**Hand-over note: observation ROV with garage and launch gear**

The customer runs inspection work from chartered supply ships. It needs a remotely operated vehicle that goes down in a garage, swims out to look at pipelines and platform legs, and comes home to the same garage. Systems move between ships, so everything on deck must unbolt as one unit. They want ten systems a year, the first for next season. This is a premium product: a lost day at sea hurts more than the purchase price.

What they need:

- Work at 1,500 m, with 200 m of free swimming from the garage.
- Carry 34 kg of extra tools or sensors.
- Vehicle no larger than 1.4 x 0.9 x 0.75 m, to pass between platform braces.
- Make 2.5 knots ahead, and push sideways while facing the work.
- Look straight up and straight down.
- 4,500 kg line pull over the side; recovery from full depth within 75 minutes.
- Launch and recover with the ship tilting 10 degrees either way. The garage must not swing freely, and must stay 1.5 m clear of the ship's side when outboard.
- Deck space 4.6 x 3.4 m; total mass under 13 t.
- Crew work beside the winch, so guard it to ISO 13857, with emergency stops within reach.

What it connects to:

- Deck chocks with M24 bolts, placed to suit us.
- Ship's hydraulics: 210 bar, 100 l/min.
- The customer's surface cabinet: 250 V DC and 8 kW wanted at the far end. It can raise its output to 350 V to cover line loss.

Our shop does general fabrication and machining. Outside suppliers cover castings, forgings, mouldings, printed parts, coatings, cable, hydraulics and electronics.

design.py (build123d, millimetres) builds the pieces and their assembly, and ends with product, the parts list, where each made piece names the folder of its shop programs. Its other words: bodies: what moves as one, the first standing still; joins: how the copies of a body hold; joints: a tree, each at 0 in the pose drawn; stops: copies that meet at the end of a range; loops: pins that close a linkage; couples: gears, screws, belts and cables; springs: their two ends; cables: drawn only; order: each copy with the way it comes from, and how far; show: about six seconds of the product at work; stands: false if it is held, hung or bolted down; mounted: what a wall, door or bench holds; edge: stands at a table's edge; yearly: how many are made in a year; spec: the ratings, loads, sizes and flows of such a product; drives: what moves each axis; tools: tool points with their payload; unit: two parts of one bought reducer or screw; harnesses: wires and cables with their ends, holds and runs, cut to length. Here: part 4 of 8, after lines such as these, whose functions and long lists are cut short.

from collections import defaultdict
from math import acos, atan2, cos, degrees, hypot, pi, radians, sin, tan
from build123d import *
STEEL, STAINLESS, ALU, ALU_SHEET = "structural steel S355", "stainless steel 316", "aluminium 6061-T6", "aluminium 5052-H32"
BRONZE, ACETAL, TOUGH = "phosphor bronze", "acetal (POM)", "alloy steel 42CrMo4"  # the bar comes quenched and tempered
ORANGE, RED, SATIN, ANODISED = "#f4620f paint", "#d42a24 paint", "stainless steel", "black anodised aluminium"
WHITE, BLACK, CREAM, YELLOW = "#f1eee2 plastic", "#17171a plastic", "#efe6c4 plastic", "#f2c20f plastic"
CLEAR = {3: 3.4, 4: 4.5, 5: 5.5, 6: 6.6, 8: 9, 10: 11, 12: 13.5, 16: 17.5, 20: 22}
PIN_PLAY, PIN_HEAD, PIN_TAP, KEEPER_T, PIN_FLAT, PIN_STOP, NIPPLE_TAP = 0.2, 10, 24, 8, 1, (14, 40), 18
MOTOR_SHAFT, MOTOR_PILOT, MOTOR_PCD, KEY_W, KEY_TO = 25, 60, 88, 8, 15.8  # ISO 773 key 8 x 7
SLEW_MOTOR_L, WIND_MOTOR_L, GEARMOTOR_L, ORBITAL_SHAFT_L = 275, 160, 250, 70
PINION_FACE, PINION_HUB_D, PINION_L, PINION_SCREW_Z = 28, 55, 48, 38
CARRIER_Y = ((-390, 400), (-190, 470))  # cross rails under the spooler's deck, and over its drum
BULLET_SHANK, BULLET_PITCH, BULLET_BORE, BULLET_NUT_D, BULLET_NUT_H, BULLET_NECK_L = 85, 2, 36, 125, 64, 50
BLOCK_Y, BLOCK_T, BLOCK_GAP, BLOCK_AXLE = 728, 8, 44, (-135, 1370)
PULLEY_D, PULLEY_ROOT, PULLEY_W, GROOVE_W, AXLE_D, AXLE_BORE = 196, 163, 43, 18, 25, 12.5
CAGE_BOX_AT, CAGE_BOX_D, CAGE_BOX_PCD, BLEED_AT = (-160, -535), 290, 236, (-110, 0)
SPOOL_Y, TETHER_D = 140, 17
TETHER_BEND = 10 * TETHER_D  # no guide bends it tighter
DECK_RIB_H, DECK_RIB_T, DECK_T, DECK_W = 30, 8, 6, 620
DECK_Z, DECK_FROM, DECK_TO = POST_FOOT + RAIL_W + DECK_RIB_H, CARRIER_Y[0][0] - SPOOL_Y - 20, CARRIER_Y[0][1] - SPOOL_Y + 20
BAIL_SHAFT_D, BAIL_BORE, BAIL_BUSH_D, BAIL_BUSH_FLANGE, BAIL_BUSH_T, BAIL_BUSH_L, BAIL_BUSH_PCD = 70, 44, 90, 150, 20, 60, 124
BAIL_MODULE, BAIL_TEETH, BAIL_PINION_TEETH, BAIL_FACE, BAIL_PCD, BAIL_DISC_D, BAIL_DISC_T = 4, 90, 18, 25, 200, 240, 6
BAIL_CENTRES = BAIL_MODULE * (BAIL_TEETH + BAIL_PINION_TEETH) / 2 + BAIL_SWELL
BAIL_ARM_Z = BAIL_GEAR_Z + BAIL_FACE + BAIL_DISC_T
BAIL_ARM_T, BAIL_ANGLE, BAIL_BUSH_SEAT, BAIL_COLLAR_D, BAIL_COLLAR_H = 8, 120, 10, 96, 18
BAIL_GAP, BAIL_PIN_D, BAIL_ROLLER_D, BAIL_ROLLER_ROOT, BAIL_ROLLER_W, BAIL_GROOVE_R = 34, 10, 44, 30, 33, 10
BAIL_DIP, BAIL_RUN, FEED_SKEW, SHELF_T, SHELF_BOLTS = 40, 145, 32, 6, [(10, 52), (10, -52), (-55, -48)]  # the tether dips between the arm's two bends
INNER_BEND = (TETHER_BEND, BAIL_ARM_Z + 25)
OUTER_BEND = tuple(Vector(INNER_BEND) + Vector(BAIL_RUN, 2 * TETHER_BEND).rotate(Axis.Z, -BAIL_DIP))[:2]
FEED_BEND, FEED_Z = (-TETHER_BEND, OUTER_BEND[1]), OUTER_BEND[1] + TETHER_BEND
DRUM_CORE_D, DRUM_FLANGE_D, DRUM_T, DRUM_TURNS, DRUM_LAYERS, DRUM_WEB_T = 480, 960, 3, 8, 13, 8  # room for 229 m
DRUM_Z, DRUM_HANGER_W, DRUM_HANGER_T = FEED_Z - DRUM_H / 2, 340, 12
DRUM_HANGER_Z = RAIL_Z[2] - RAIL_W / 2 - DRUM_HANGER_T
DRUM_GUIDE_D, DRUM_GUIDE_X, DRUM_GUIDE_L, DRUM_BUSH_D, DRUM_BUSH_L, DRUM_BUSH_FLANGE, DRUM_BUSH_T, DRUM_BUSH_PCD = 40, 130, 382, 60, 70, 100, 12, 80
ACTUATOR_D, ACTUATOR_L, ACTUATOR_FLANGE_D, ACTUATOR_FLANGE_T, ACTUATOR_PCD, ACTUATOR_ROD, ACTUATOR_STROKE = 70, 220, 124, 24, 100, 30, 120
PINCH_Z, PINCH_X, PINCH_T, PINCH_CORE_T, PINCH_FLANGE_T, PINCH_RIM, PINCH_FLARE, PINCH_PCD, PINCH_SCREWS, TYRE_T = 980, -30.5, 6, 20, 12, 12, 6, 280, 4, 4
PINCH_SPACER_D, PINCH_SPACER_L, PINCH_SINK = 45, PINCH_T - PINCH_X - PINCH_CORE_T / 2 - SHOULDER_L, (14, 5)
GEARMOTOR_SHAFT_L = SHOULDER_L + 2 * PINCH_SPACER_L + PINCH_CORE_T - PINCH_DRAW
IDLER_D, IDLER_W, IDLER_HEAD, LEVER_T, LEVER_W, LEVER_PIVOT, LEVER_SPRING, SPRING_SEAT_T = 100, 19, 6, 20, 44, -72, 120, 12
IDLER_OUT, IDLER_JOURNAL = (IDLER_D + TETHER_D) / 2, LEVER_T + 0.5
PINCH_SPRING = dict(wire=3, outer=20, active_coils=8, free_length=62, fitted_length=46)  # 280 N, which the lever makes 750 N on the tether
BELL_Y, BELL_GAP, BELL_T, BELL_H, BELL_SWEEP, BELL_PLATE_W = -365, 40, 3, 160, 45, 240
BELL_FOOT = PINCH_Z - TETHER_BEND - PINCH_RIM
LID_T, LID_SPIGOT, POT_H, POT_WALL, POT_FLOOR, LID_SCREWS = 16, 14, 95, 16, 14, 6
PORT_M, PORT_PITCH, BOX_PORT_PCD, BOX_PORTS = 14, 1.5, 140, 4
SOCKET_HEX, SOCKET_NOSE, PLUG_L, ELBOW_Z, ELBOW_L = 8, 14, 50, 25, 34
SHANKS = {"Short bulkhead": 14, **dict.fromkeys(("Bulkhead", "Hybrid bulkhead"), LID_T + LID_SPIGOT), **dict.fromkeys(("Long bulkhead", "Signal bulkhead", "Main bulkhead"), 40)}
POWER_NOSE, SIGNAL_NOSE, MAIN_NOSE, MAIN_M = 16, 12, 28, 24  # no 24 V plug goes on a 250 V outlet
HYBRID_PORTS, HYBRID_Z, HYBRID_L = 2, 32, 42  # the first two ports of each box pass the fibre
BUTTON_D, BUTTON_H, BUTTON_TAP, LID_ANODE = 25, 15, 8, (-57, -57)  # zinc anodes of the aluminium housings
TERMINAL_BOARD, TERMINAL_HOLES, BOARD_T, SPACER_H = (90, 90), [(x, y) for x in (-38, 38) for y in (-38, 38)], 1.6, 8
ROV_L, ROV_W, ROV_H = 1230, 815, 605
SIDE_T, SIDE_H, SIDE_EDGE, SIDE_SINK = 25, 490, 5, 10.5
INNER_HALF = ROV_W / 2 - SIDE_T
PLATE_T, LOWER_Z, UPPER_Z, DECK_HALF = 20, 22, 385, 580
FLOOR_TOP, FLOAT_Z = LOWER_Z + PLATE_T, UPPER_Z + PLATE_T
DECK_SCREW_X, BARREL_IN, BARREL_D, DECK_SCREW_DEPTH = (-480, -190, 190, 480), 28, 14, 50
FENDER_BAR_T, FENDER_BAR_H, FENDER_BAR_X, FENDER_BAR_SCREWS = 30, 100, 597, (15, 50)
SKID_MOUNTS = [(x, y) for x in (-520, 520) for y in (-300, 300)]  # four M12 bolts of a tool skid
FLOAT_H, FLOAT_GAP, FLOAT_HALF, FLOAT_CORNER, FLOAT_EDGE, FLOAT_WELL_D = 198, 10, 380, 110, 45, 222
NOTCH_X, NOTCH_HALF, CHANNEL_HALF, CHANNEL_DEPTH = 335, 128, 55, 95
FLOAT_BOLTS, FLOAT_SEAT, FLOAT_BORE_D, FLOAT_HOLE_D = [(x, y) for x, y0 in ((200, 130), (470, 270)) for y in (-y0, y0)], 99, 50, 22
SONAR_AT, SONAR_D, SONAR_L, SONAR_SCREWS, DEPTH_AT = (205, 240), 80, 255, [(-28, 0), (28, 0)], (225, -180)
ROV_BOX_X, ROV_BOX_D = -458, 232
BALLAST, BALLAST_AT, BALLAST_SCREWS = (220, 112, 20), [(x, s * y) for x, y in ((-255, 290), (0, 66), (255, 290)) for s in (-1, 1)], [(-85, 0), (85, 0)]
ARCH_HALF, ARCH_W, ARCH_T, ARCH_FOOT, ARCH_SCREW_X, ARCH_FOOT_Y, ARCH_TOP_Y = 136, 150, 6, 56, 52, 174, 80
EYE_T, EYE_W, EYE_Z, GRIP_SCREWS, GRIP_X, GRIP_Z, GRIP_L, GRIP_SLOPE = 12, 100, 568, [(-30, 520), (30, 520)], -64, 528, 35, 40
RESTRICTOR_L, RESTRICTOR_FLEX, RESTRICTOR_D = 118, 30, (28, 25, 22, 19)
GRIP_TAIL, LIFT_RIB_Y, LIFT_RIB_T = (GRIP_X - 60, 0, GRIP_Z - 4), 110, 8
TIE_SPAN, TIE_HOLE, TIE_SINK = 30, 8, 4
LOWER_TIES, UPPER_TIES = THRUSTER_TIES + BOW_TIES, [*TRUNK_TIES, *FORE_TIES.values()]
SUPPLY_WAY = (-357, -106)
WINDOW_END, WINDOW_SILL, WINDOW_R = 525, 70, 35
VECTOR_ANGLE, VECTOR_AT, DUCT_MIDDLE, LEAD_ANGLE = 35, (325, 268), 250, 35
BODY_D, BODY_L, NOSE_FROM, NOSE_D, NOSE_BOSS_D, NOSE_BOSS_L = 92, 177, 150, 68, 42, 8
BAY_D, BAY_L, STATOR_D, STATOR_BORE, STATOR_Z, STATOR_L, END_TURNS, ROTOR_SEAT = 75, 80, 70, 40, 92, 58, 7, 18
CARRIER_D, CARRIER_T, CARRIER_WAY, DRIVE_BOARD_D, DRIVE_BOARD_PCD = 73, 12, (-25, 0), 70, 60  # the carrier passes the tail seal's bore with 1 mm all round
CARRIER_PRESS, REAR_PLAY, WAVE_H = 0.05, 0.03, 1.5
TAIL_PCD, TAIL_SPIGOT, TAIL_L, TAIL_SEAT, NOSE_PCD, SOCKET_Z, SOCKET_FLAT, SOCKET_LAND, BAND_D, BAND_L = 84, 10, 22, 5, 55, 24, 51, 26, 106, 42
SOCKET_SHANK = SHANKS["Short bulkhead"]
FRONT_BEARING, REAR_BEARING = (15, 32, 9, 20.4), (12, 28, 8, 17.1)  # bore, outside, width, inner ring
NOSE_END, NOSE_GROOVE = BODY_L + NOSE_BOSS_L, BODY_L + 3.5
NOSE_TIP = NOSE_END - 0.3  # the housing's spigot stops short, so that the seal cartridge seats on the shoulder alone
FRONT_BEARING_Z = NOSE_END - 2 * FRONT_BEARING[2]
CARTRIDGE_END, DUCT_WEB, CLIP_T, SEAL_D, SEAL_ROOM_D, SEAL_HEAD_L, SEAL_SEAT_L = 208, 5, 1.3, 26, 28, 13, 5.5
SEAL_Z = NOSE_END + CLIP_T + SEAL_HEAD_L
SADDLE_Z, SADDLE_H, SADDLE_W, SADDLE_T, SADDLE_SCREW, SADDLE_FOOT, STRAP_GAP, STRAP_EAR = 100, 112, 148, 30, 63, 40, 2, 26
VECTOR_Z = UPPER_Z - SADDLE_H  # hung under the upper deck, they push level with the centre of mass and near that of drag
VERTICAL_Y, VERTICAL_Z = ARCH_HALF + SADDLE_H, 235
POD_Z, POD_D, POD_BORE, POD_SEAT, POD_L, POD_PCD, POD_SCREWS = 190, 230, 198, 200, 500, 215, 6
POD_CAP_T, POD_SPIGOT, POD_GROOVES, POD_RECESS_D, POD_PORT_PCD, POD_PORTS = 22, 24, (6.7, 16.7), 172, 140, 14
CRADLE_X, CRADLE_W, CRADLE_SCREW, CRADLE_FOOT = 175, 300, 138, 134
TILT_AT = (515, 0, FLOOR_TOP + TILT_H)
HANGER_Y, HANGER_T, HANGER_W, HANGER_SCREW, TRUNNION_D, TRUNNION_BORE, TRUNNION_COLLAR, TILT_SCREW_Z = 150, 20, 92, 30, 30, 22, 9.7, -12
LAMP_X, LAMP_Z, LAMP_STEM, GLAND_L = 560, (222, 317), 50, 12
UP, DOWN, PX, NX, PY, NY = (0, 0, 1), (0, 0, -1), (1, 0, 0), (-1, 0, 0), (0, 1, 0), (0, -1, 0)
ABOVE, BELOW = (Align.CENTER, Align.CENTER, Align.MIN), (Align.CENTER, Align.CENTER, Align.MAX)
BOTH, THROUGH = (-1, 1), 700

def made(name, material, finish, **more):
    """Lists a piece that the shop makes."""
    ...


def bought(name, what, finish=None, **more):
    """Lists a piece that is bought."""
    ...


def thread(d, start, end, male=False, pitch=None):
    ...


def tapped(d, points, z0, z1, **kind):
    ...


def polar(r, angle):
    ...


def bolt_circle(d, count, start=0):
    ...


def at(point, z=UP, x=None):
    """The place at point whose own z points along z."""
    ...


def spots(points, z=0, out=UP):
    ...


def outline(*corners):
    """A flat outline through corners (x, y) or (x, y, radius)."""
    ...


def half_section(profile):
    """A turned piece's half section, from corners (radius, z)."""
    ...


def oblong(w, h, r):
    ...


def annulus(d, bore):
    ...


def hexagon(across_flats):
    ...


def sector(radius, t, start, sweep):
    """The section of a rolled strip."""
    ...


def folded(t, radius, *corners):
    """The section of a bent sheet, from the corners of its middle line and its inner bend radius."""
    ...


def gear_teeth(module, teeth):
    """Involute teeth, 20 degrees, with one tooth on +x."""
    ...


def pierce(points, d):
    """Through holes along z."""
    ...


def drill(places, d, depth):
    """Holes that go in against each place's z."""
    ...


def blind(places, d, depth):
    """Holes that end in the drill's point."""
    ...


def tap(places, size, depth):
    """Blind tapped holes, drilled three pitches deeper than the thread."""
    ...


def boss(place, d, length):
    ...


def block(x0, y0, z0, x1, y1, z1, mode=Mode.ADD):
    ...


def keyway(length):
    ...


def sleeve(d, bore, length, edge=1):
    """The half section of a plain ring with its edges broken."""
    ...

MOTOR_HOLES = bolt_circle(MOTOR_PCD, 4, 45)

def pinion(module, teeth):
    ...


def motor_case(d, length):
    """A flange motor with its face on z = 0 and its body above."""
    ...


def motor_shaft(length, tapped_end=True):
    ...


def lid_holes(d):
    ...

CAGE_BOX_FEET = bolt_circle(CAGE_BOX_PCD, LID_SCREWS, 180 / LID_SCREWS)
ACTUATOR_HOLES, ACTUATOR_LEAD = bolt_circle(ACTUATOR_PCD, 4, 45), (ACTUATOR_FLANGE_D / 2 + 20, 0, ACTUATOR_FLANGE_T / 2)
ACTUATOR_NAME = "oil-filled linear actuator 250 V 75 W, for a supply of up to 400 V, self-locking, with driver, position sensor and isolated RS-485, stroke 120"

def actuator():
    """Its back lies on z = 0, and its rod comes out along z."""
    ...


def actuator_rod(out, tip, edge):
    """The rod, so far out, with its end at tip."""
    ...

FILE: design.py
DRUM_GUIDES, DRUM_BUSH_HOLES = [(s * DRUM_GUIDE_X, 0) for s in BOTH], bolt_circle(DRUM_BUSH_PCD, 4, 45)


@made("Drum web", STAINLESS, SATIN)
def make_drum_web():
    with BuildPart() as web:
        extrude(annulus(DRUM_CORE_D - 36, CLEAR[12]), DRUM_WEB_T)
        pierce(DRUM_GUIDES, DRUM_BUSH_D + 1)
        pierce([(u + x, v + y) for u, v in DRUM_GUIDES for x, y in DRUM_BUSH_HOLES], 8)
        pierce(bolt_circle(250, 2, 90), 130)
    return web.part


@made("Drum bush", ACETAL, WHITE)
def make_drum_bush():
    r, b, f, top = DRUM_BUSH_D / 2, DRUM_GUIDE_D / 2 + 0.15, DRUM_BUSH_FLANGE / 2, DRUM_BUSH_L - DRUM_WEB_T
    with BuildPart() as bush:
        revolve(half_section([(b, -DRUM_WEB_T), (r - 1, -DRUM_WEB_T), (r, 1 - DRUM_WEB_T), (r, 0), (f, 0), (f, DRUM_BUSH_T), (r, DRUM_BUSH_T), (r, top), (b + 1, top), (b, top - 1)]))
        pierce(DRUM_BUSH_HOLES, CLEAR[8])
    return bush.part


@made("Drum guide", STAINLESS, SATIN)
def make_drum_guide():
    """The drum slides on two of them, which keep it from turning."""
    with BuildPart() as bar:
        Cylinder(DRUM_GUIDE_D / 2, DRUM_GUIDE_L, align=ABOVE)
    return bar.part


@made("Drum hanger", STAINLESS, SATIN)
def make_drum_hanger():
    with BuildPart() as plate:
        extrude(oblong(DRUM_HANGER_W, CARRIER_Y[1][1] - CARRIER_Y[1][0] + 20, 10), DRUM_HANGER_T)
        pierce([(0, s * (SPOOL_Y + 40 * (s > 0))) for s in BOTH], BULLET_NUT_D + 20)  # the bullet's nut goes in through the front one
        pierce(DRUM_GUIDES, DRUM_GUIDE_D + 0.3)
        pierce(ACTUATOR_HOLES, 8)
    return plate.part


DRUM_ACTUATOR_NAME, DRUM_ROD_TIP = f"{ACTUATOR_NAME}, 3 kN", DRUM_HANGER_Z - DRUM_Z - DRUM_WEB_T


@bought("Drum actuator", DRUM_ACTUATOR_NAME, ANODISED, grams=2800)
def make_drum_actuator():
    """It follows the bail's turn counter: one tether's width a turn, and back at each flange."""
    return actuator()


@bought("Drum actuator rod", DRUM_ACTUATOR_NAME, SATIN, grams=1000, threads=tapped(12, [(0, 0)], DRUM_ROD_TIP, DRUM_ROD_TIP - PIN_TAP))
def make_drum_actuator_rod():
    with BuildPart() as part:
        actuator_rod(ACTUATOR_STROKE / 2, DRUM_ROD_TIP, 0.5)
        drill([at((0, 0, DRUM_ROD_TIP))], 12, PIN_TAP)
    return part.part


BAIL_BUSH_HOLES, BAIL_HOLES = bolt_circle(BAIL_BUSH_PCD, 4, 45), bolt_circle(BAIL_PCD, 4, 45)


@made("Spooler deck", STAINLESS, SATIN)
def make_spooler_deck():
    with BuildPart() as deck:
        extrude(Pos(0, (DECK_FROM + DECK_TO) / 2) * oblong(DECK_W, DECK_TO - DECK_FROM, 20), DECK_T)
        Hole((BAIL_BUSH_D + 0.3) / 2)
        pierce(BAIL_BUSH_HOLES, CLEAR[8])
        pierce([(BAIL_CENTRES, 0)], MOTOR_PILOT + 0.3)
        pierce([(BAIL_CENTRES + x, y) for x, y in MOTOR_HOLES], CLEAR[8])
        pierce(bolt_circle(520, 4, 45), 170)
    return deck.part


@made("Deck rib", STAINLESS, SATIN)
def make_deck_rib():
    with BuildPart() as rib:
        Box(DECK_RIB_T, DECK_RIB_H, DECK_TO - DECK_FROM, align=ABOVE)
    return rib.part

@made("Bail bush", BRONZE, "bronze")
def make_bail_bush():
    r, b, f, foot = BAIL_BUSH_D / 2, BAIL_SHAFT_D / 2, BAIL_BUSH_FLANGE / 2, BAIL_BUSH_T - BAIL_BUSH_L
    with BuildPart() as bush:
        revolve(half_section([(b, foot), (r - 1, foot), (r, foot + 1), (r, 0), (f, 0), (f, BAIL_BUSH_SEAT), (50, BAIL_BUSH_SEAT), (50, BAIL_BUSH_T), (b + 1, BAIL_BUSH_T), (b, BAIL_BUSH_T - 1)]))
        pierce(BAIL_BUSH_HOLES, 8)
    return bush.part


BAIL_SHAFT_L = BAIL_DISC_T + BAIL_FACE + BAIL_BUSH_L + BAIL_COLLAR_H + 2


@made("Bail shaft", STAINLESS, SATIN)
def make_bail_shaft():
    with BuildPart() as shaft:
        revolve(half_section(sleeve(BAIL_SHAFT_D - 0.1, BAIL_BORE, BAIL_SHAFT_L, 1.5)))
    return shaft.part


@made("Bail collar", STAINLESS, SATIN)
def make_bail_collar():
    with BuildPart() as collar:
        revolve(half_section(sleeve(BAIL_COLLAR_D, BAIL_SHAFT_D, BAIL_COLLAR_H)))
        drill([at((BAIL_COLLAR_D / 2, 0, BAIL_COLLAR_H / 2), PX)], 8, 20)
    return collar.part


@made("Bail disc", STAINLESS, SATIN)
def make_bail_disc():
    with BuildPart() as disc:
        extrude(annulus(BAIL_DISC_D, BAIL_SHAFT_D + 0.3), BAIL_DISC_T)
        pierce(BAIL_HOLES, CLEAR[10])
    return disc.part


@made("Bail gear", ACETAL, WHITE)
def make_bail_gear():
    with BuildPart() as gear:
        extrude(gear_teeth(BAIL_MODULE, BAIL_TEETH), BAIL_FACE)
        Hole(BAIL_SHAFT_D / 2)
        pierce(BAIL_HOLES, 10)
    return gear.part


@made("Bail pinion", STAINLESS, SATIN)
def make_bail_pinion():
    with BuildPart() as part:
        add(pinion(BAIL_MODULE, BAIL_PINION_TEETH))
        drill([at((-PINION_HUB_D / 2, 0, PINION_SCREW_Z), NX)], 8, PINION_HUB_D / 2)
    return part.part


def round_bend(centre, out, angles):
    """Places that lie so far outside the tether's middle line in one of its bends."""
    return [tuple(Vector(centre) + Vector(polar(TETHER_BEND + out, angle)))[:2] for angle in angles]


def spread(first, last, count):
    return [first + (last - first) * k / (count - 1) for k in range(count)]


# Close-set rollers line the inside of the arm's three bends; bare pins outside them keep a slack tether in, and the last roller has a twin above it
ROLLER_IN, KEEPER_OUT, SHELF_ANGLE = (TETHER_D + BAIL_ROLLER_ROOT) / 2, (TETHER_D + BAIL_PIN_D) / 2 + 3, 12
ARM_ROLLERS = round_bend(INNER_BEND, -ROLLER_IN, spread(180, 90 - BAIL_DIP, 8)) + round_bend(OUTER_BEND, -ROLLER_IN, spread(-90 - BAIL_DIP, -SHELF_ANGLE, 7))
FEED_ROLLERS = round_bend(FEED_BEND, -ROLLER_IN, spread(SHELF_ANGLE, 90, 5)) + round_bend(FEED_BEND, ROLLER_IN + 1, [90])
ARM_KEEPERS, FEED_KEEPERS = round_bend(OUTER_BEND, KEEPER_OUT, (-100, -45)), round_bend(FEED_BEND, KEEPER_OUT, [45])


@made("Bail arm", STAINLESS, SATIN)
def make_bail_arm():
    (x0, z0), (x1, z1) = INNER_BEND, OUTER_BEND
    rim, top, seat, raised = TETHER_BEND + 36, z0 + TETHER_BEND + 12, z1 - SHELF_T, BAIL_ARM_Z + 16
    with BuildPart() as arm:
        extrude(outline((-60, BAIL_ARM_Z), (115, BAIL_ARM_Z), (160, raised), (x1 - 170, raised), (x1 - 70, z1 - rim, 100), (x1 + rim - 14, z1 - rim, 180), (x1 + rim - 14, seat), (x0 + 140, seat), (x0 + 90, top, 60), (40, top, 120), (-60, BAIL_ARM_Z + 25)), BAIL_ARM_T)
        pierce(ARM_ROLLERS + ARM_KEEPERS, BAIL_PIN_D)
        pierce([(x0, z0 + 70), (x1, z1 - 75)], 80)
    return arm.part


@made("Bail shelf", STAINLESS, SATIN)
def make_bail_shelf():
    """One is welded on the arm and one under the feed cheeks; the tether rises through both."""
    with BuildPart() as shelf:
        extrude(Pos(-21, 0) * oblong(108, 132, 10), SHELF_T)
        Hole(BAIL_GAP / 2 - 2)
        pierce(SHELF_BOLTS, CLEAR[8])
    return shelf.part


@made("Feed cheek", STAINLESS, SATIN)
def make_feed_cheek():
    """Two of them hold the last bend askew, so that the tether meets the drum at a tangent."""
    seat, mouth = FEED_BEND[1] + SHELF_T, FEED_BEND[0] - 20
    with BuildPart() as cheek:
        extrude(outline((-60, seat), (15, seat), (15, FEED_Z + 44, 150), (mouth, FEED_Z + 44, 15), (mouth, FEED_Z - 44, 15), (-85, FEED_Z - 85, 60)), BAIL_ARM_T)
        pierce(FEED_ROLLERS + FEED_KEEPERS, BAIL_PIN_D)
    return cheek.part


@made("Bail roller", ACETAL, CREAM)
def make_bail_roller():
    with BuildPart() as roller:
        revolve(half_section(sleeve(BAIL_ROLLER_D, BAIL_PIN_D + 0.2, BAIL_ROLLER_W, 0.5)))
        with Locations((0, 0, BAIL_ROLLER_W / 2)):
            Torus(BAIL_ROLLER_ROOT / 2 + BAIL_GROOVE_R, BAIL_GROOVE_R, mode=Mode.SUBTRACT)
    return roller.part


BAIL_PIN_L = BAIL_GAP + 2 * BAIL_ARM_T


@bought("Bail pin", f"ISO2338 {BAIL_PIN_D}x{BAIL_PIN_L}", SATIN, material=STAINLESS)
def make_bail_pin():
    with BuildPart() as dowel:
        Cylinder(BAIL_PIN_D / 2, BAIL_PIN_L, align=ABOVE)
        chamfer(dowel.edges().filter_by(GeomType.CIRCLE), 0.6)
    return dowel.part


@made("Pulley", ACETAL, CREAM)
def make_pulley():
    """Sheave of a guide-wire block."""
    r, b, root, near, far = PULLEY_D / 2, AXLE_D / 2, PULLEY_ROOT / 2, (PULLEY_W - GROOVE_W) / 2, (PULLEY_W + GROOVE_W) / 2
    with BuildPart() as pulley:
        revolve(half_section([(b + 0.5, 0), (r - 1, 0), (r, 1), (r, near), (root, near), (root, far), (r, far), (r, PULLEY_W - 1), (r - 1, PULLEY_W), (b + 0.5, PULLEY_W), (b, PULLEY_W - 0.5), (b, 0.5)]))
    return pulley.part


@made("Pulley axle", STAINLESS, SATIN)
def make_pulley_axle():
    with BuildPart() as axle:
        revolve(half_section(sleeve(AXLE_D - 0.2, AXLE_BORE, BLOCK_GAP, 0.5)))
    return axle.part


TYRE_D = 2 * TETHER_BEND - TETHER_D


@made("Pinch wheel", STAINLESS, SATIN)
def make_pinch_wheel():
    """Core of the driven sheave that turns the tether from the spooler's axis to the garage's opening."""
    with BuildPart() as wheel:
        extrude(annulus(TYRE_D - 2 * TYRE_T, MOTOR_SHAFT), PINCH_CORE_T)
        keyway(PINCH_CORE_T)
        pierce(bolt_circle(170, 4, 45), 85)
        pierce(bolt_circle(PINCH_PCD, 2 * PINCH_SCREWS, 90 / PINCH_SCREWS), 6)
    return wheel.part


PINCH_HOLES = bolt_circle(PINCH_PCD, PINCH_SCREWS, 90 / PINCH_SCREWS)


@made("Pinch flange", ACETAL, CREAM)
def make_pinch_flange():
    with BuildPart() as flange:
        Cylinder(TETHER_BEND + PINCH_RIM, PINCH_FLANGE_T, align=ABOVE)
        chamfer(flange.edges().filter_by(GeomType.CIRCLE).sort_by(Axis.Z)[0], PINCH_FLARE)
        Hole(PINCH_SPACER_D / 2 + 1)
        pierce(PINCH_HOLES, CLEAR[6])
        drill(spots(PINCH_HOLES, PINCH_FLANGE_T), *PINCH_SINK)
    return flange.part


@made("Pinch spacer", STAINLESS, SATIN)
def make_pinch_spacer():
    """The keeper clamps the sheave's core between two of them, against the shaft's shoulder."""
    with BuildPart() as spacer:
        revolve(half_section(sleeve(PINCH_SPACER_D, MOTOR_SHAFT + 0.1, PINCH_SPACER_L, 0.5)))
        keyway(PINCH_SPACER_L)
    return spacer.part


@bought("Pinch tyre", "rubber pulley lagging 20 x 4, for cold bonding", "black rubber", material="rubber NBR", grams=95)
def make_pinch_tyre():
    with BuildPart() as tyre:
        extrude(annulus(TYRE_D, TYRE_D - 2 * TYRE_T + 0.1), PINCH_CORE_T)
    return tyre.part


@made("Pinch idler", ACETAL, CREAM)
def make_pinch_idler():
    """It runs between the sheave's flanges, and its spring presses the tether onto the lagging."""
    with BuildPart() as wheel:
        revolve(half_section(sleeve(IDLER_D, AXLE_D, IDLER_W)))
    return wheel.part


SPRING_FROM = IDLER_OUT + LEVER_W / 2
SPRING_TO = SPRING_FROM + PINCH_SPRING["fitted_length"]


@made("Pinch plate", STAINLESS, SATIN)
def make_pinch_plate():
    """It hangs under the spooler deck; the origin is where the tether meets the sheave."""
    top, foot, back = DECK_Z - PINCH_Z, LEVER_PIVOT - 30, SPRING_TO + 25
    with BuildPart() as plate:
        extrude(outline((BELL_Y, foot), (SPRING_FROM + 20, foot, 20), (back, 80, 20), (back, top), (65, top), (65, 110, 15), (-65, 110, 15), (-65, top), (BELL_Y, top)), PINCH_T)
        pierce([(-TETHER_BEND, 0)], MOTOR_PILOT + 0.3)
        pierce([(x - TETHER_BEND, y) for x, y in MOTOR_HOLES], CLEAR[8])
        pierce([(IDLER_OUT, LEVER_PIVOT)], CLEAR[12])
    return plate.part


@made("Pinch lever", BRONZE, "bronze")
def make_pinch_lever():
    """The origin is on the idler's axle."""
    half = LEVER_W / 2
    with BuildPart() as lever:
        block(-half, LEVER_PIVOT - 25, 0, half, LEVER_SPRING + 15, LEVER_T)
        pierce([(0, LEVER_PIVOT)], AXLE_D)
        Hole(6)
    return lever.part


@made("Pinch spring", "stainless steel 304", SATIN)
def make_pinch_spring():
    with BuildPart() as spring:
        extrude(annulus(PINCH_SPRING["outer"], PINCH_SPRING["outer"] - 2 * PINCH_SPRING["wire"]), PINCH_SPRING["fitted_length"])
    return spring.part


@made("Spring seat", STAINLESS, SATIN)
def make_spring_seat():
    """A bolt through it guides the spring."""
    with BuildPart() as seat:
        extrude(outline((-25, -IDLER_JOURNAL / 2), (25, -IDLER_JOURNAL / 2), (25, 18, 8), (-25, 18, 8)), SPRING_SEAT_T)
        Hole(6)
    return seat.part


@made("Idler axle", STAINLESS, SATIN)
def make_idler_axle():
    """A headed sleeve: one carries the lever, and one the idler."""
    r, b, top = (AXLE_D - 0.1) / 2, AXLE_BORE / 2, IDLER_HEAD + IDLER_JOURNAL
    with BuildPart() as axle:
        revolve(half_section([(b, 0), (19, 0), (19, IDLER_HEAD), (r, IDLER_HEAD), (r, top - 0.5), (r - 0.5, top), (b, top)]))
    return axle.part


@made("Bellmouth plate", STAINLESS, SATIN)
def make_bellmouth_plate():
    """It hangs across the tether's way, ahead of the sheave."""
    side = [(BELL_GAP / 2, BELL_FOOT + BELL_H + 10, 10), (BELL_GAP / 2, BELL_FOOT), (75, BELL_FOOT, 15), (BELL_PLATE_W / 2, DECK_Z)]
    with BuildPart() as plate:
        extrude(outline(*side, *[(-x, *rest) for x, *rest in side[::-1]]), PINCH_T)
    return plate.part


@made("Bellmouth", STAINLESS, SATIN)
def make_bellmouth():
    """One of its two horns, which lead the tether into the sheave when the vehicle lies off to one side."""
    with BuildPart() as horn:
        extrude(sector(TETHER_BEND - BELL_T, BELL_T, 0, BELL_SWEEP), BELL_H)
    return horn.part


GEARMOTOR_NAME = "oil-filled brushless geared motor 250 V 600 W, for a supply of up to 400 V, 30:1, 60 N m, with driver, isolated RS-485, turn counter and slip clutch"
GEARMOTOR_LEAD = (0, 0, GEARMOTOR_L + 25)


@bought("Gearmotor", GEARMOTOR_NAME, ANODISED, grams=7000, threads=tapped(8, MOTOR_HOLES, 0, 18))
def make_gearmotor():
    with BuildPart() as motor:
        motor_case(92, GEARMOTOR_L)
        boss(at(GEARMOTOR_LEAD, DOWN), 20, 26)
    return motor.part


@bought("Gearmotor shaft", GEARMOTOR_NAME, SATIN, grams=330, threads=tapped(12, [(0, 0)], -GEARMOTOR_SHAFT_L, PIN_TAP - GEARMOTOR_SHAFT_L))
def make_gearmotor_shaft():
    return motor_shaft(GEARMOTOR_SHAFT_L)


# ---- Oil-filled junction boxes: the lid carries the connectors and the terminal board, and has the joint face on z = 0

BOX_PORT_HOLES = bolt_circle(BOX_PORT_PCD, BOX_PORTS)


def lid(d, feet=()):
    r, s = d / 2, d / 2 - POT_WALL - 0.05
    with BuildPart() as part:
        revolve(half_section([(0, -LID_T), (r - 1, -LID_T), (r, 1 - LID_T), (r, 0), (s, 0), *seal_groove(s, POD_GROOVES[0], 4), (s, LID_SPIGOT - 2), (s - 1, LID_SPIGOT), (0, LID_SPIGOT)]))
        pierce(lid_holes(d), CLEAR[6])
        pierce([(0, 0), *BOX_PORT_HOLES[HYBRID_PORTS:]], PORT_M)
        pierce(BOX_PORT_HOLES[:HYBRID_PORTS], MAIN_M)
        tap(spots(TERMINAL_HOLES, LID_SPIGOT), 3, 8)
        tap(spots([LID_ANODE], -LID_T, DOWN), 6, BUTTON_TAP)
        if feet:
            tap(spots(feet, -LID_T, DOWN), 6, 15)
    return part.part


def pot(d, feet=(), bleed=None):
    r, b = d / 2, d / 2 - POT_WALL
    with BuildPart() as part:
        revolve(half_section([(b + 1, 0), (r, 0), (r, POT_H - 3), (r - 3, POT_H), (0, POT_H), (0, POT_H - POT_FLOOR), (b, POT_H - POT_FLOOR), (b, 2)]))
        tap(spots(lid_holes(d), 0, DOWN), 6, 17)
        if feet:
            tap(spots(feet, POT_H), 6, 17)
        if bleed:
            pierce([bleed], 8)
    return part.part


@made("Cage box lid", ALU, "#8d8a84 anodised aluminium")
def make_cage_box_lid():
    return lid(CAGE_BOX_D, CAGE_BOX_FEET)


@made("Cage box pot", ALU, "#8d8a84 anodised aluminium")
def make_cage_box_pot():
    """It is the box's top, so the air is bled through it as the oil goes in."""
    return pot(CAGE_BOX_D, bleed=BLEED_AT)


@made("Terminal board", "FR4", "green")
def make_terminal_board():
    with BuildPart() as board:
        extrude(oblong(*TERMINAL_BOARD, 3), BOARD_T)
        pierce(TERMINAL_HOLES, 3.2)
    return board.part


@bought("Spacer", "hexagon spacer M3 x 8, male-female", "brass", grams=1.6, threads=[thread(3, (0, 0, 0), (0, 0, -5), True), thread(3, (0, 0, SPACER_H), (0, 0, 2))])
def make_spacer():
    with BuildPart() as spacer:
        extrude(hexagon(5.5), SPACER_H)
        Cylinder(1.5, 5, align=BELOW)
        drill([at((0, 0, SPACER_H))], 3, SPACER_H - 2)
    return spacer.part


def socket_threads(shank, nose=POWER_NOSE, port=PORT_M):
    return [thread(port, (0, 0, 0), (0, 0, -shank), True, PORT_PITCH), thread(nose, (0, 0, SOCKET_HEX), (0, 0, SOCKET_HEX + SOCKET_NOSE), True, 1)]


def socket(shank, nose=POWER_NOSE, port=PORT_M):
    with BuildPart() as part:
        extrude(hexagon(max(port + 6, nose + 4)), SOCKET_HEX)
        Cylinder(nose / 2, SOCKET_HEX + SOCKET_NOSE, align=ABOVE)
        Cylinder(port / 2, shank, align=BELOW)
    return part.part


@bought("Bulkhead", "subsea bulkhead connector, 600 V 32 A, earthed 316 shell with face O-ring and tails", SATIN, grams=70, threads=socket_threads(SHANKS["Bulkhead"]))
def make_bulkhead():
    return socket(SHANKS["Bulkhead"])


@bought("Hybrid bulkhead", "subsea hybrid bulkhead connector, 600 V 50 A with fibre, for an oil-filled box, earthed 316 shell with face O-ring and tails", SATIN, grams=190, threads=socket_threads(SHANKS["Hybrid bulkhead"], MAIN_NOSE, MAIN_M))
def make_hybrid_bulkhead():
    return socket(SHANKS["Hybrid bulkhead"], MAIN_NOSE, MAIN_M)


def plug_thread(nose=POWER_NOSE):
    return [thread(nose, (0, 0, 0), (0, 0, SOCKET_NOSE), False, 1)]


def straight_plug(nose):
    r = nose / 2
    with BuildPart() as plug:
        revolve(half_section([(r, 0), (r + 3, 0), (r + 3, 20), (r + 1, 22), (r + 1, 34), (r - 1.5, PLUG_L), (0, PLUG_L), (0, SOCKET_NOSE + 1), (r, SOCKET_NOSE + 1)]))
    return plug.part


@bought("Plug", "moulded subsea plug, 600 V, with locking sleeve", BLACK, grams=45, threads=plug_thread())
def make_plug():
    return straight_plug(POWER_NOSE)


@bought("Signal plug", "moulded subsea plug, small shell, with locking sleeve", BLACK, grams=30, threads=plug_thread(SIGNAL_NOSE))
def make_signal_plug():
    return straight_plug(SIGNAL_NOSE)


@bought("Main plug", "moulded subsea hybrid plug, 600 V 50 A with fibre, with locking sleeve", BLACK, grams=130, threads=plug_thread(MAIN_NOSE))
def make_main_plug():
    return straight_plug(MAIN_NOSE)


@bought("Button anode", "zinc button anode 25 x 15 with M6 stud", "#dcdcd6 paint", material="zinc", grams=52, threads=[thread(6, (0, 0, 0), (0, 0, 2 - BUTTON_TAP), True)])
def make_button_anode():
    with BuildPart() as anode:
        revolve(half_section([(0, 2 - BUTTON_TAP), (3, 2 - BUTTON_TAP), (3, 0), (BUTTON_D / 2, 0), (BUTTON_D / 2, BUTTON_H, 4), (0, BUTTON_H)]))
        extrude(Plane.XY.offset(BUTTON_H) * hexagon(6), -5, mode=Mode.SUBTRACT)
    return anode.part


@bought("Compensator", "oil compensator 0.2 l, sprung diaphragm, 0.5 bar, with face O-ring and filling valve", ANODISED, grams=550, threads=[thread(PORT_M, (0, 0, 0), (0, 0, -14), True, PORT_PITCH)])
def make_compensator():
    with BuildPart() as part:
        revolve(half_section([(3, -14), (PORT_M / 2, -14), (PORT_M / 2, 0), (14, 0), (14, 8), (38, 12), (38, 82, 8), (0, 82), (0, 0), (3, 0)]))
    return part.part


@bought("Small compensator", "oil compensator 25 ml, sprung diaphragm, 0.5 bar, with face O-ring and filling valve", ANODISED, grams=110, threads=[thread(10, (0, 0, 0), (0, 0, -11), True)])
def make_small_compensator():
    with BuildPart() as part:
        revolve(half_section([(2, -11), (5, -11), (5, 0), (9, 0), (9, 4), (27, 6), (27, 30, 6), (0, 30), (0, 0), (2, 0)]))
    return part.part


# ---- Vehicle frame

def vectored(sx, sy):
    """The place of a horizontal thruster: its motor points inward to the bow or stern."""
    dx, dy = polar(1, VECTOR_ANGLE)
    return at((sx * VECTOR_AT[0], sy * VECTOR_AT[1], VECTOR_Z), (-sx * dx, sy * dy, 0), DOWN) * Pos(0, 0, -DUCT_MIDDLE)


CORNERS = [(sx, sy) for sx in BOTH for sy in BOTH]
SIDE_SCREWS = [(x, z + PLATE_T / 2) for x in DECK_SCREW_X for z in (LOWER_Z, UPPER_Z)]
BAR_SCREWS = [(s * FENDER_BAR_X, UPPER_Z + z) for s in BOTH for z in FENDER_BAR_SCREWS]
LAMP_SCREWS = [(s * LAMP_X, z) for s in (1, -1) for z in LAMP_Z]  # the plate serves on either side
BARREL_HOLES = [(x, s * (INNER_HALF - BARREL_IN)) for x in DECK_SCREW_X for s in BOTH]
SADDLE_HOLES = [tuple((vectored(sx, sy) * Pos(0, s * SADDLE_FOOT, SADDLE_Z)).position)[:2] for sx, sy in CORNERS for s in BOTH]
CRADLE_HOLES = [(sx * CRADLE_X, sy * CRADLE_FOOT) for sx, sy in CORNERS]
ARCH_FOOT_HOLES, ARCH_TOP_HOLES = ([(sx * ARCH_SCREW_X, sy * y) for sx, sy in CORNERS] for y in (ARCH_FOOT_Y, ARCH_TOP_Y))
BALLAST_HOLES = [(u + x, v + y) for u, v in BALLAST_AT for x, y in BALLAST_SCREWS]
HANGER_HOLES = [(TILT_AT[0] + sx * HANGER_SCREW, sy * (HANGER_Y + HANGER_T / 2)) for sx, sy in CORNERS]
FLOAT_HOLES = [(s * x, y) for x, y in FLOAT_BOLTS for s in BOTH]
SONAR_HOLES = [(SONAR_AT[0] + x, SONAR_AT[1] + y) for x, y in SONAR_SCREWS]
POT_FEET = bolt_circle(ROV_BOX_D - POT_WALL - 2, 4, 45)
POT_HOLES = [(ROV_BOX_X + x, y) for x, y in POT_FEET]


@made("Side plate", "PP", BLACK)
def make_side_plate():
    end = ROV_L / 2
    with BuildPart() as plate:
        extrude(outline((-end, 0, 50), (end, 0, 50), (end, SIDE_H, 50), (-end, SIDE_H, 50)), SIDE_T)
        extrude(outline((-270, WINDOW_SILL, 50), (270, WINDOW_SILL, 50), (320, 355, 50), (-320, 355, 50)), SIDE_T, mode=Mode.SUBTRACT)
        for s in BOTH:
            extrude(outline(*[(s * x, z, WINDOW_R) for x, z in ((335, WINDOW_SILL), (WINDOW_END, WINDOW_SILL), (WINDOW_END, 355), (385, 355))]), SIDE_T, mode=Mode.SUBTRACT)
            extrude(Pos(s * 335, 445) * oblong(150, 36, 16), SIDE_T, mode=Mode.SUBTRACT)  # hand hold
        fillet(plate.edges().group_by(Axis.Z)[-1], SIDE_EDGE)
        pierce(SIDE_SCREWS + BAR_SCREWS + LAMP_SCREWS, CLEAR[8])
        drill(spots(SIDE_SCREWS + BAR_SCREWS + LAMP_SCREWS, SIDE_T), 18, SIDE_SINK)
    return plate.part


def deck(ties):
    """What both decks have: edge holes with barrel nuts, and a pair of holes for each cable tie."""
    Box(2 * DECK_HALF, 2 * INNER_HALF, PLATE_T, align=ABOVE)
    blind([at((x, s * INNER_HALF, PLATE_T / 2), (0, s, 0)) for x in DECK_SCREW_X for s in BOTH], CLEAR[8], DECK_SCREW_DEPTH)
    pierce(BARREL_HOLES, BARREL_D)
    pierce([(x + u, y + v) for x, y, angle in ties for u, v in bolt_circle(TIE_SPAN, 2, angle + 90)], TIE_HOLE)


@made("Lower deck", "PP", BLACK)
def make_lower_deck():
    with BuildPart() as plate:
        deck(LOWER_TIES)
        for s in BOTH:
            extrude(Pos(0, s * 275) * oblong(300, 140, 50), PLATE_T, mode=Mode.SUBTRACT)
            extrude(Pos(s * 430, 0) * oblong(250, 210, 30), PLATE_T, mode=Mode.SUBTRACT)
        pierce(HANGER_HOLES + CRADLE_HOLES + BALLAST_HOLES, CLEAR[8])
        pierce(ARCH_FOOT_HOLES, CLEAR[10])
        pierce(SKID_MOUNTS, CLEAR[12])
    return plate.part


def tie_groove(x, y, angle):
    """Each tie of the upper deck lies in a groove under the floats."""
    return Pos(x, y) * Rot(0, 0, angle) * oblong(16, TIE_SPAN + 16, 7)


@made("Upper deck", "PP", BLACK)
def make_upper_deck():
    with BuildPart() as plate:
        deck(UPPER_TIES)
        pierce([(0, s * VERTICAL_Y) for s in BOTH], FLOAT_WELL_D)
        extrude(oblong(EYE_W + 24, EYE_T + 24, 10), PLATE_T, mode=Mode.SUBTRACT)
        extrude(oblong(2 * LIFT_RIB_T, 2 * LIFT_RIB_Y + 12, 7), PLATE_T, mode=Mode.SUBTRACT)
        extrude(Pos(DECK_HALF, 0) * oblong(260, 220, 30), PLATE_T, mode=Mode.SUBTRACT)  # the cameras look up through it
        extrude(Pos(*SUPPLY_WAY) * oblong(44, 44, 12), PLATE_T, mode=Mode.SUBTRACT)  # way of the pod's supply lead
        pierce(FLOAT_HOLES + ARCH_TOP_HOLES, CLEAR[10])
        pierce([*SADDLE_HOLES, DEPTH_AT], CLEAR[8])
        pierce(SONAR_HOLES + POT_HOLES, CLEAR[6])
        pierce([SONAR_AT], 25)
        for spot in UPPER_TIES:
            extrude(Plane.XY.offset(PLATE_T) * tie_groove(*spot), -TIE_SINK, mode=Mode.SUBTRACT)
        drill(spots([*SADDLE_HOLES, DEPTH_AT], PLATE_T), 18, SIDE_SINK)
        drill(spots(ARCH_TOP_HOLES, PLATE_T), 18, SIDE_SINK)
    return plate.part


@made("Fender bar", "PP", BLACK)
def make_fender_bar():
    with BuildPart() as bar:
        Box(2 * INNER_HALF, FENDER_BAR_H, FENDER_BAR_T, align=(Align.CENTER, Align.MIN, Align.MIN))
        fillet(bar.edges().filter_by(Axis.X).group_by(Axis.Z)[-1], SIDE_EDGE)
        tap([at((s * INNER_HALF, y, FENDER_BAR_T / 2), (s, 0, 0)) for s in BOTH for y in FENDER_BAR_SCREWS], 8, 28)
    return bar.part


@bought("Barrel nut", "barrel nut M8, 14 x 20, A4", SATIN, grams=19, threads=[thread(8, (0, -6, PLATE_T / 2), (0, 6, PLATE_T / 2))])
def make_barrel_nut():
    with BuildPart() as nut:
        Cylinder(BARREL_D / 2, PLATE_T, align=ABOVE)
        drill([at((0, BARREL_D / 2 + 1, PLATE_T / 2), PY)], 8, BARREL_D + 2)
    return nut.part


ARCH_FOLD = (ARCH_T, 1.5 * ARCH_T, (EYE_T / 2, UPPER_Z - ARCH_T / 2), (ARCH_HALF - ARCH_T / 2, UPPER_Z - ARCH_T / 2), (ARCH_HALF - ARCH_T / 2, FLOOR_TOP + ARCH_T / 2), (ARCH_HALF + ARCH_FOOT, FLOOR_TOP + ARCH_T / 2))


@made("Lift arch", STAINLESS, SATIN)
def make_lift_arch():
    """One half of the arch. Its section lies in xy, with y the height in the vehicle."""
    with BuildPart() as arch:
        extrude(folded(*ARCH_FOLD), ARCH_W / 2, both=True)
        drill([at((y, FLOOR_TOP, x), NY) for x, y in ARCH_FOOT_HOLES] + [at((y, UPPER_Z, x), PY) for x, y in ARCH_TOP_HOLES], CLEAR[10], ARCH_T)
        drill([at((sx * ARCH_HALF, VERTICAL_Z + SADDLE_Z, sy * SADDLE_FOOT), (sx, 0, 0)) for sx, sy in CORNERS], CLEAR[8], ARCH_T)
        drill([at((s * ARCH_HALF, POD_Z, 0), (s, 0, 0)) for s in BOTH], 90, ARCH_T)
    return arch.part


@made("Lift eye", STAINLESS, SATIN)
def make_lift_eye():
    with BuildPart() as eye:
        extrude(outline((-EYE_W / 2, UPPER_Z - ARCH_T), (EYE_W / 2, UPPER_Z - ARCH_T), (EYE_W / 2, ROV_H, 40), (-EYE_W / 2, ROV_H, 40)), EYE_T)
        pierce([(0, EYE_Z)], 34)
        pierce(GRIP_SCREWS, 10)
    return eye.part


@made("Lift rib", STAINLESS, SATIN)
def make_lift_rib():
    """It stands between the floats, and stiffens the arch from the eye outward."""
    with BuildPart() as rib:
        extrude(outline((EYE_T / 2, 0), (LIFT_RIB_Y, 0), (LIFT_RIB_Y, 12), (20, 90), (EYE_T / 2, 90)), LIFT_RIB_T)
    return rib.part


GRIP_NAME = "moulded termination for 17 mm tether with its stainless anchor and bend restrictor"
GRIP_AXIS = at((0, -GRIP_X, GRIP_Z), (0, *polar(1, GRIP_SLOPE)))


@bought("Tether grip", GRIP_NAME, SATIN, grams=460)
def make_tether_grip():
    """It points aft and up, at the garage's sheave."""
    face = -EYE_T / 2
    with BuildPart() as grip:
        extrude(Plane.YZ.offset(face - 6) * outline((-44, 506), (44, 506), (60, 514), (20 - GRIP_X, 514), (20 - GRIP_X, 550), (44, 550), (20, 534), (-44, 534)), 6)
        boss(GRIP_AXIS, 30, GRIP_L)
        boss(at((0, -GRIP_X, GRIP_TAIL[2]), PY), 22, GRIP_X - GRIP_TAIL[0])
        drill([at((face, y, z), PX) for y, z in GRIP_SCREWS], CLEAR[10], 6)
    return grip.part


def along_restrictor(share):
    r = RESTRICTOR_L / radians(RESTRICTOR_FLEX)
    return Pos(0, -r) * Rot(share * RESTRICTOR_FLEX, 0, 0) * Pos(0, r)


@bought("Bend restrictor", GRIP_NAME, "black rubber", material="TPU", grams=40)
def make_bend_restrictor():
    """As it lies parked, flexed up to the sheave. In flight it turns the tether level, at its least radius."""
    with BuildPart() as boot:
        for share, d in zip(spread(0, 1, len(RESTRICTOR_D)), RESTRICTOR_D):
            with BuildSketch(Plane(along_restrictor(share))):
                Circle(d / 2)
        loft()
    return boot.part


@made("Float", "foam", YELLOW)
def make_float():
    """Bow or stern half."""
    with BuildPart() as part:
        extrude(oblong(2 * DECK_HALF, 2 * FLOAT_HALF, FLOAT_CORNER), FLOAT_H)
        fillet(part.edges().group_by(Axis.Z)[-1], FLOAT_EDGE)
        split(bisect_by=Plane.YZ.offset(FLOAT_GAP))
        pierce([(0, s * VERTICAL_Y) for s in BOTH], FLOAT_WELL_D)
        pierce([SONAR_AT], SONAR_D + 6)
        extrude(Pos(DECK_HALF, 0) * oblong(2 * (DECK_HALF - NOTCH_X), 2 * NOTCH_HALF, 20), FLOAT_H, mode=Mode.SUBTRACT)
        block(0, -CHANNEL_HALF, FLOAT_H - CHANNEL_DEPTH, DECK_HALF, CHANNEL_HALF, FLOAT_H, Mode.SUBTRACT)
        extrude(oblong(EYE_W + 24, EYE_T + 24, 12), FLOAT_H, mode=Mode.SUBTRACT)
        pierce(FLOAT_BOLTS, FLOAT_HOLE_D)
        drill(spots(FLOAT_BOLTS, FLOAT_H), FLOAT_BORE_D, FLOAT_H - FLOAT_SEAT)
    return part.part


@bought("Trim weight", "lead trim weight with two M8 inserts", "#55585c paint", grams=5500, threads=tapped(8, BALLAST_SCREWS, 0, BALLAST[2]))
def make_trim_weight():
    """Six make the bare vehicle neutral in sea water; they come off as payload goes on."""
    with BuildPart() as weight:
        extrude(oblong(*BALLAST[:2], 12), BALLAST[2])
        pierce(BALLAST_SCREWS, 8)
    return weight.part


@made("Vehicle box lid", ALU, ANODISED)
def make_vehicle_box_lid():
    return lid(ROV_BOX_D)


@made("Vehicle box pot", ALU, ANODISED)
def make_vehicle_box_pot():
    return pot(ROV_BOX_D, POT_FEET)


@bought("Elbow plug", "moulded subsea plug, right-angled, 600 V, with locking sleeve", BLACK, grams=55, threads=plug_thread())
def make_elbow_plug():
    with BuildPart() as plug:
        revolve(half_section([(8, 0), (11, 0), (11, ELBOW_Z + 11, 5), (0, ELBOW_Z + 11), (0, SOCKET_NOSE + 1), (8, SOCKET_NOSE + 1)]))
        boss(at((0, 0, ELBOW_Z), PX), 19, ELBOW_L)
    return plug.part


@bought("Hybrid elbow", "moulded subsea hybrid plug, right-angled, 600 V 50 A with fibre, for cores to 25 mm2, with locking sleeve", BLACK, grams=160, threads=plug_thread(MAIN_NOSE))
def make_hybrid_elbow():
    b, top = MAIN_NOSE / 2, HYBRID_Z + 18
    with BuildPart() as plug:
        revolve(half_section([(b, 0), (b + 3, 0), (b + 3, top, 3), (0, top), (0, SOCKET_NOSE + 1), (b, SOCKET_NOSE + 1)]))
        boss(at((0, 0, HYBRID_Z), PX), MAIN_NOSE, HYBRID_L)
    return plug.part


@bought("Dummy plug", "moulded subsea blanking plug with locking sleeve", BLACK, grams=20, threads=plug_thread())
def make_dummy_plug():
    with BuildPart() as plug:
        revolve(half_section([(8, 0), (11, 0), (11, ELBOW_Z, 5), (0, ELBOW_Z), (0, SOCKET_NOSE + 1), (8, SOCKET_NOSE + 1)]))
    return plug.part


@bought("Camera gland", "split rubber grommet 22 x 9", "black rubber", material="rubber NBR", grams=5)
def make_camera_gland():
    with BuildPart() as gland:
        revolve(half_section(sleeve(TRUNNION_BORE, 9, GLAND_L)))
    return gland.part


@bought("Short bulkhead", "subsea bulkhead connector, short shank, earthed 316 shell with face O-ring and tails", SATIN, grams=50, threads=socket_threads(SOCKET_SHANK))
def make_short_bulkhead():
    return socket(SOCKET_SHANK)


@bought("Long bulkhead", "subsea bulkhead connector, long shank, 600 V 32 A, earthed 316 shell with face O-ring and tails", SATIN, grams=80, threads=socket_threads(SHANKS["Long bulkhead"]))
def make_long_bulkhead():
    return socket(SHANKS["Long bulkhead"])


@bought("Signal bulkhead", "subsea bulkhead connector, long shank, small 316 shell with face O-ring and tails", SATIN, grams=70, threads=socket_threads(SHANKS["Signal bulkhead"], SIGNAL_NOSE))
def make_signal_bulkhead():
    return socket(SHANKS["Signal bulkhead"], SIGNAL_NOSE)

@bought("Main bulkhead", "subsea hybrid bulkhead connector, 600 V 50 A with fibre, earthed 316 shell with face O-ring and tails", SATIN, grams=220, threads=socket_threads(SHANKS["Main bulkhead"], MAIN_NOSE, MAIN_M))
def make_main_bulkhead():
    return socket(SHANKS["Main bulkhead"], MAIN_NOSE, MAIN_M)


# ---- Split clamps of the thrusters and the pod: the held tube's axis is z, the foot lies toward -y

def saddle(d, w, height, screw, foot):
    block(-w / 2, -height, 0, w / 2, 0, SADDLE_T)
    Hole(d / 2)
    tap([at((s * screw, 0, SADDLE_T / 2), PY) for s in BOTH] + [at((s * foot, -height, SADDLE_T / 2), NY) for s in BOTH], 8, 24)


def strap(d, w, screw):
    with BuildPart() as part:
        Cylinder(d / 2 + (14 if d > BODY_D else 11), SADDLE_T, align=ABOVE)
        block(-w / 2, 0, 0, w / 2, STRAP_EAR, SADDLE_T)
        fillet(part.edges().filter_by(Axis.Z).group_by(Axis.Y)[-1].sort_by(Axis.X)[1:3], 4.5)
        split(bisect_by=Plane.XZ.offset(-STRAP_GAP), keep=Keep.BOTTOM)
        Hole(d / 2)
        drill([at((s * screw, STRAP_EAR, SADDLE_T / 2), PY) for s in BOTH], CLEAR[8], STRAP_EAR)
    return part.part


@made("Thruster saddle", ACETAL, BLACK)
def make_thruster_saddle():
    with BuildPart() as part:
        saddle(BODY_D, SADDLE_W, SADDLE_H, SADDLE_SCREW, SADDLE_FOOT)
        pierce([(0, -80)], 40)
    return part.part


@made("Thruster strap", ACETAL, BLACK)
def make_thruster_strap():
    return strap(BODY_D, SADDLE_W, SADDLE_SCREW)


@made("Pod saddle", ACETAL, BLACK)
def make_pod_saddle():
    with BuildPart() as part:
        saddle(POD_D, CRADLE_W, POD_Z - FLOOR_TOP, CRADLE_SCREW, CRADLE_FOOT)
        for s in BOTH:
            extrude(Pos(s * 92, FLOOR_TOP - POD_Z) * oblong(50, 70, 14), SADDLE_T, mode=Mode.SUBTRACT)  # way of a thruster loom
    return part.part


@made("Pod strap", ACETAL, BLACK)
def make_pod_strap():
    return strap(POD_D, CRADLE_W, CRADLE_SCREW)


# ---- Thruster: oil-filled, direct drive

TAIL_HOLES, NOSE_HOLES, DRIVE_BOARD_HOLES = bolt_circle(TAIL_PCD, 3, 60), bolt_circle(NOSE_PCD, 3, 60), bolt_circle(DRIVE_BOARD_PCD, 2, 90)


def seal_groove(r, z, cord):
    """Corners of an O-ring groove in a spigot, rising in z: 20 percent squeeze, 75 percent fill."""
    return [(r, z - 0.675 * cord), (r - 0.79 * cord, z - 0.675 * cord), (r - 0.79 * cord, z + 0.675 * cord), (r, z + 0.675 * cord)]


@made("Thruster housing", ALU, ANODISED)
def make_thruster_housing():
    r, n, seat, stator_end = BODY_D / 2, NOSE_BOSS_D / 2 - 0.03, FRONT_BEARING[1] / 2, STATOR_Z + STATOR_L
    band, shrunk = BAND_D / 2, (STATOR_D - 0.09) / 2
    with BuildPart() as housing:
        revolve(half_section([(BAY_D / 2 + 0.7, 0), (r + 2, 0), (band, 5), (band, BAND_L), (r, BAND_L + 7), (r, NOSE_FROM), (NOSE_D / 2, BODY_L), (n, BODY_L), *seal_groove(n, NOSE_GROOVE, 2), (n, NOSE_TIP - 1), (n - 0.5, NOSE_TIP), (seat + 0.5, NOSE_TIP), (seat, NOSE_TIP - 0.5),
                              (seat, FRONT_BEARING_Z), (13, FRONT_BEARING_Z), (13, stator_end + END_TURNS), (32, stator_end + END_TURNS), (32, stator_end), (shrunk, stator_end), (shrunk, BAY_L + 0.5), (STATOR_D / 2 + 0.5, BAY_L), (CARRIER_D / 2, BAY_L),
                              (CARRIER_D / 2, BAY_L - CARRIER_T), (BAY_D / 2, BAY_L - CARRIER_T - 3), (BAY_D / 2, 1.5)]))
        for s in BOTH:
            block(s * SOCKET_FLAT, -20, SOCKET_Z - SOCKET_LAND / 2, s * band, 20, SOCKET_Z + SOCKET_LAND / 2, Mode.SUBTRACT)
        tap([at((-SOCKET_FLAT, 0, SOCKET_Z), NX)], 6, BUTTON_TAP)
        drill([at((SOCKET_FLAT, 0, SOCKET_Z), PX)], PORT_M, SOCKET_SHANK + 4)
        tap(spots(TAIL_HOLES, 0, DOWN), 4, 13)
        tap(spots(NOSE_HOLES, BODY_L), 4, 11)
    return housing.part


@made("Tail cap", ALU, ANODISED)
def make_tail_cap():
    s = BAY_D / 2 - 0.03
    with BuildPart() as cap:
        revolve(half_section([(0, -TAIL_L), (BAY_D / 2, -TAIL_L, 14), (BAY_D / 2, -TAIL_SEAT), (BODY_D / 2 + 1, -TAIL_SEAT), (BODY_D / 2 + 1, 0), (s, 0), *seal_groove(s, TAIL_SPIGOT / 2, 3), (s, TAIL_SPIGOT - 1), (s - 0.5, TAIL_SPIGOT), (0, TAIL_SPIGOT)]))
        pierce(TAIL_HOLES, CLEAR[4])
        Hole(5)  # port of the compensator
    return cap.part


@bought("Filler plug", "sealing screw M8 x 12 with bonded seal, A4", SATIN, grams=9, threads=[thread(8, (0, 0, 0), (0, 0, -12), True)])
def make_filler_plug():
    with BuildPart() as plug:
        Cylinder(8, 4, align=ABOVE)
        Cylinder(4, 12, align=BELOW)
        extrude(Plane.XY.offset(4) * hexagon(5), -3, mode=Mode.SUBTRACT)
    return plug.part


@made("Bearing carrier", ALU, "aluminium")
def make_bearing_carrier():
    """The rear bearing's outer ring slides in it, against a wave washer: the front pair alone locates the shaft."""
    r, seat, floor = (CARRIER_D + CARRIER_PRESS) / 2, (REAR_BEARING[1] + REAR_PLAY) / 2, CARRIER_T - REAR_BEARING[2] - WAVE_H
    with BuildPart() as carrier:
        revolve(half_section([(11, 0), (r, 0), (r, CARRIER_T - 1.5), (r - 0.3, CARRIER_T), (seat + 0.5, CARRIER_T), (seat, CARRIER_T - 0.5), (seat, floor), (11, floor)]))
        pierce([CARRIER_WAY], 16)
        pierce(DRIVE_BOARD_HOLES, 3)
    return carrier.part


@made("Seal cartridge", ALU, ANODISED)
def make_seal_cartridge():
    """The motor's oil fills it through the open bearings, so the seal's one face bears the compensator's 0.5 bar at any depth."""
    n = NOSE_BOSS_D / 2
    with BuildPart() as cartridge:
        revolve(half_section([(n + 0.6, BODY_L), (NOSE_D / 2, BODY_L), (NOSE_D / 2, CARTRIDGE_END - 1), (NOSE_D / 2 - 1, CARTRIDGE_END), (8.5, CARTRIDGE_END), (8.5, SEAL_Z + SEAL_SEAT_L), (SEAL_D / 2, SEAL_Z + SEAL_SEAT_L),
                              (SEAL_D / 2, SEAL_Z), (SEAL_ROOM_D / 2, SEAL_Z - 2), (SEAL_ROOM_D / 2, NOSE_END), (n, NOSE_END), (n, BODY_L + 1.2)]))
        pierce(NOSE_HOLES, CLEAR[4])
    return cartridge.part
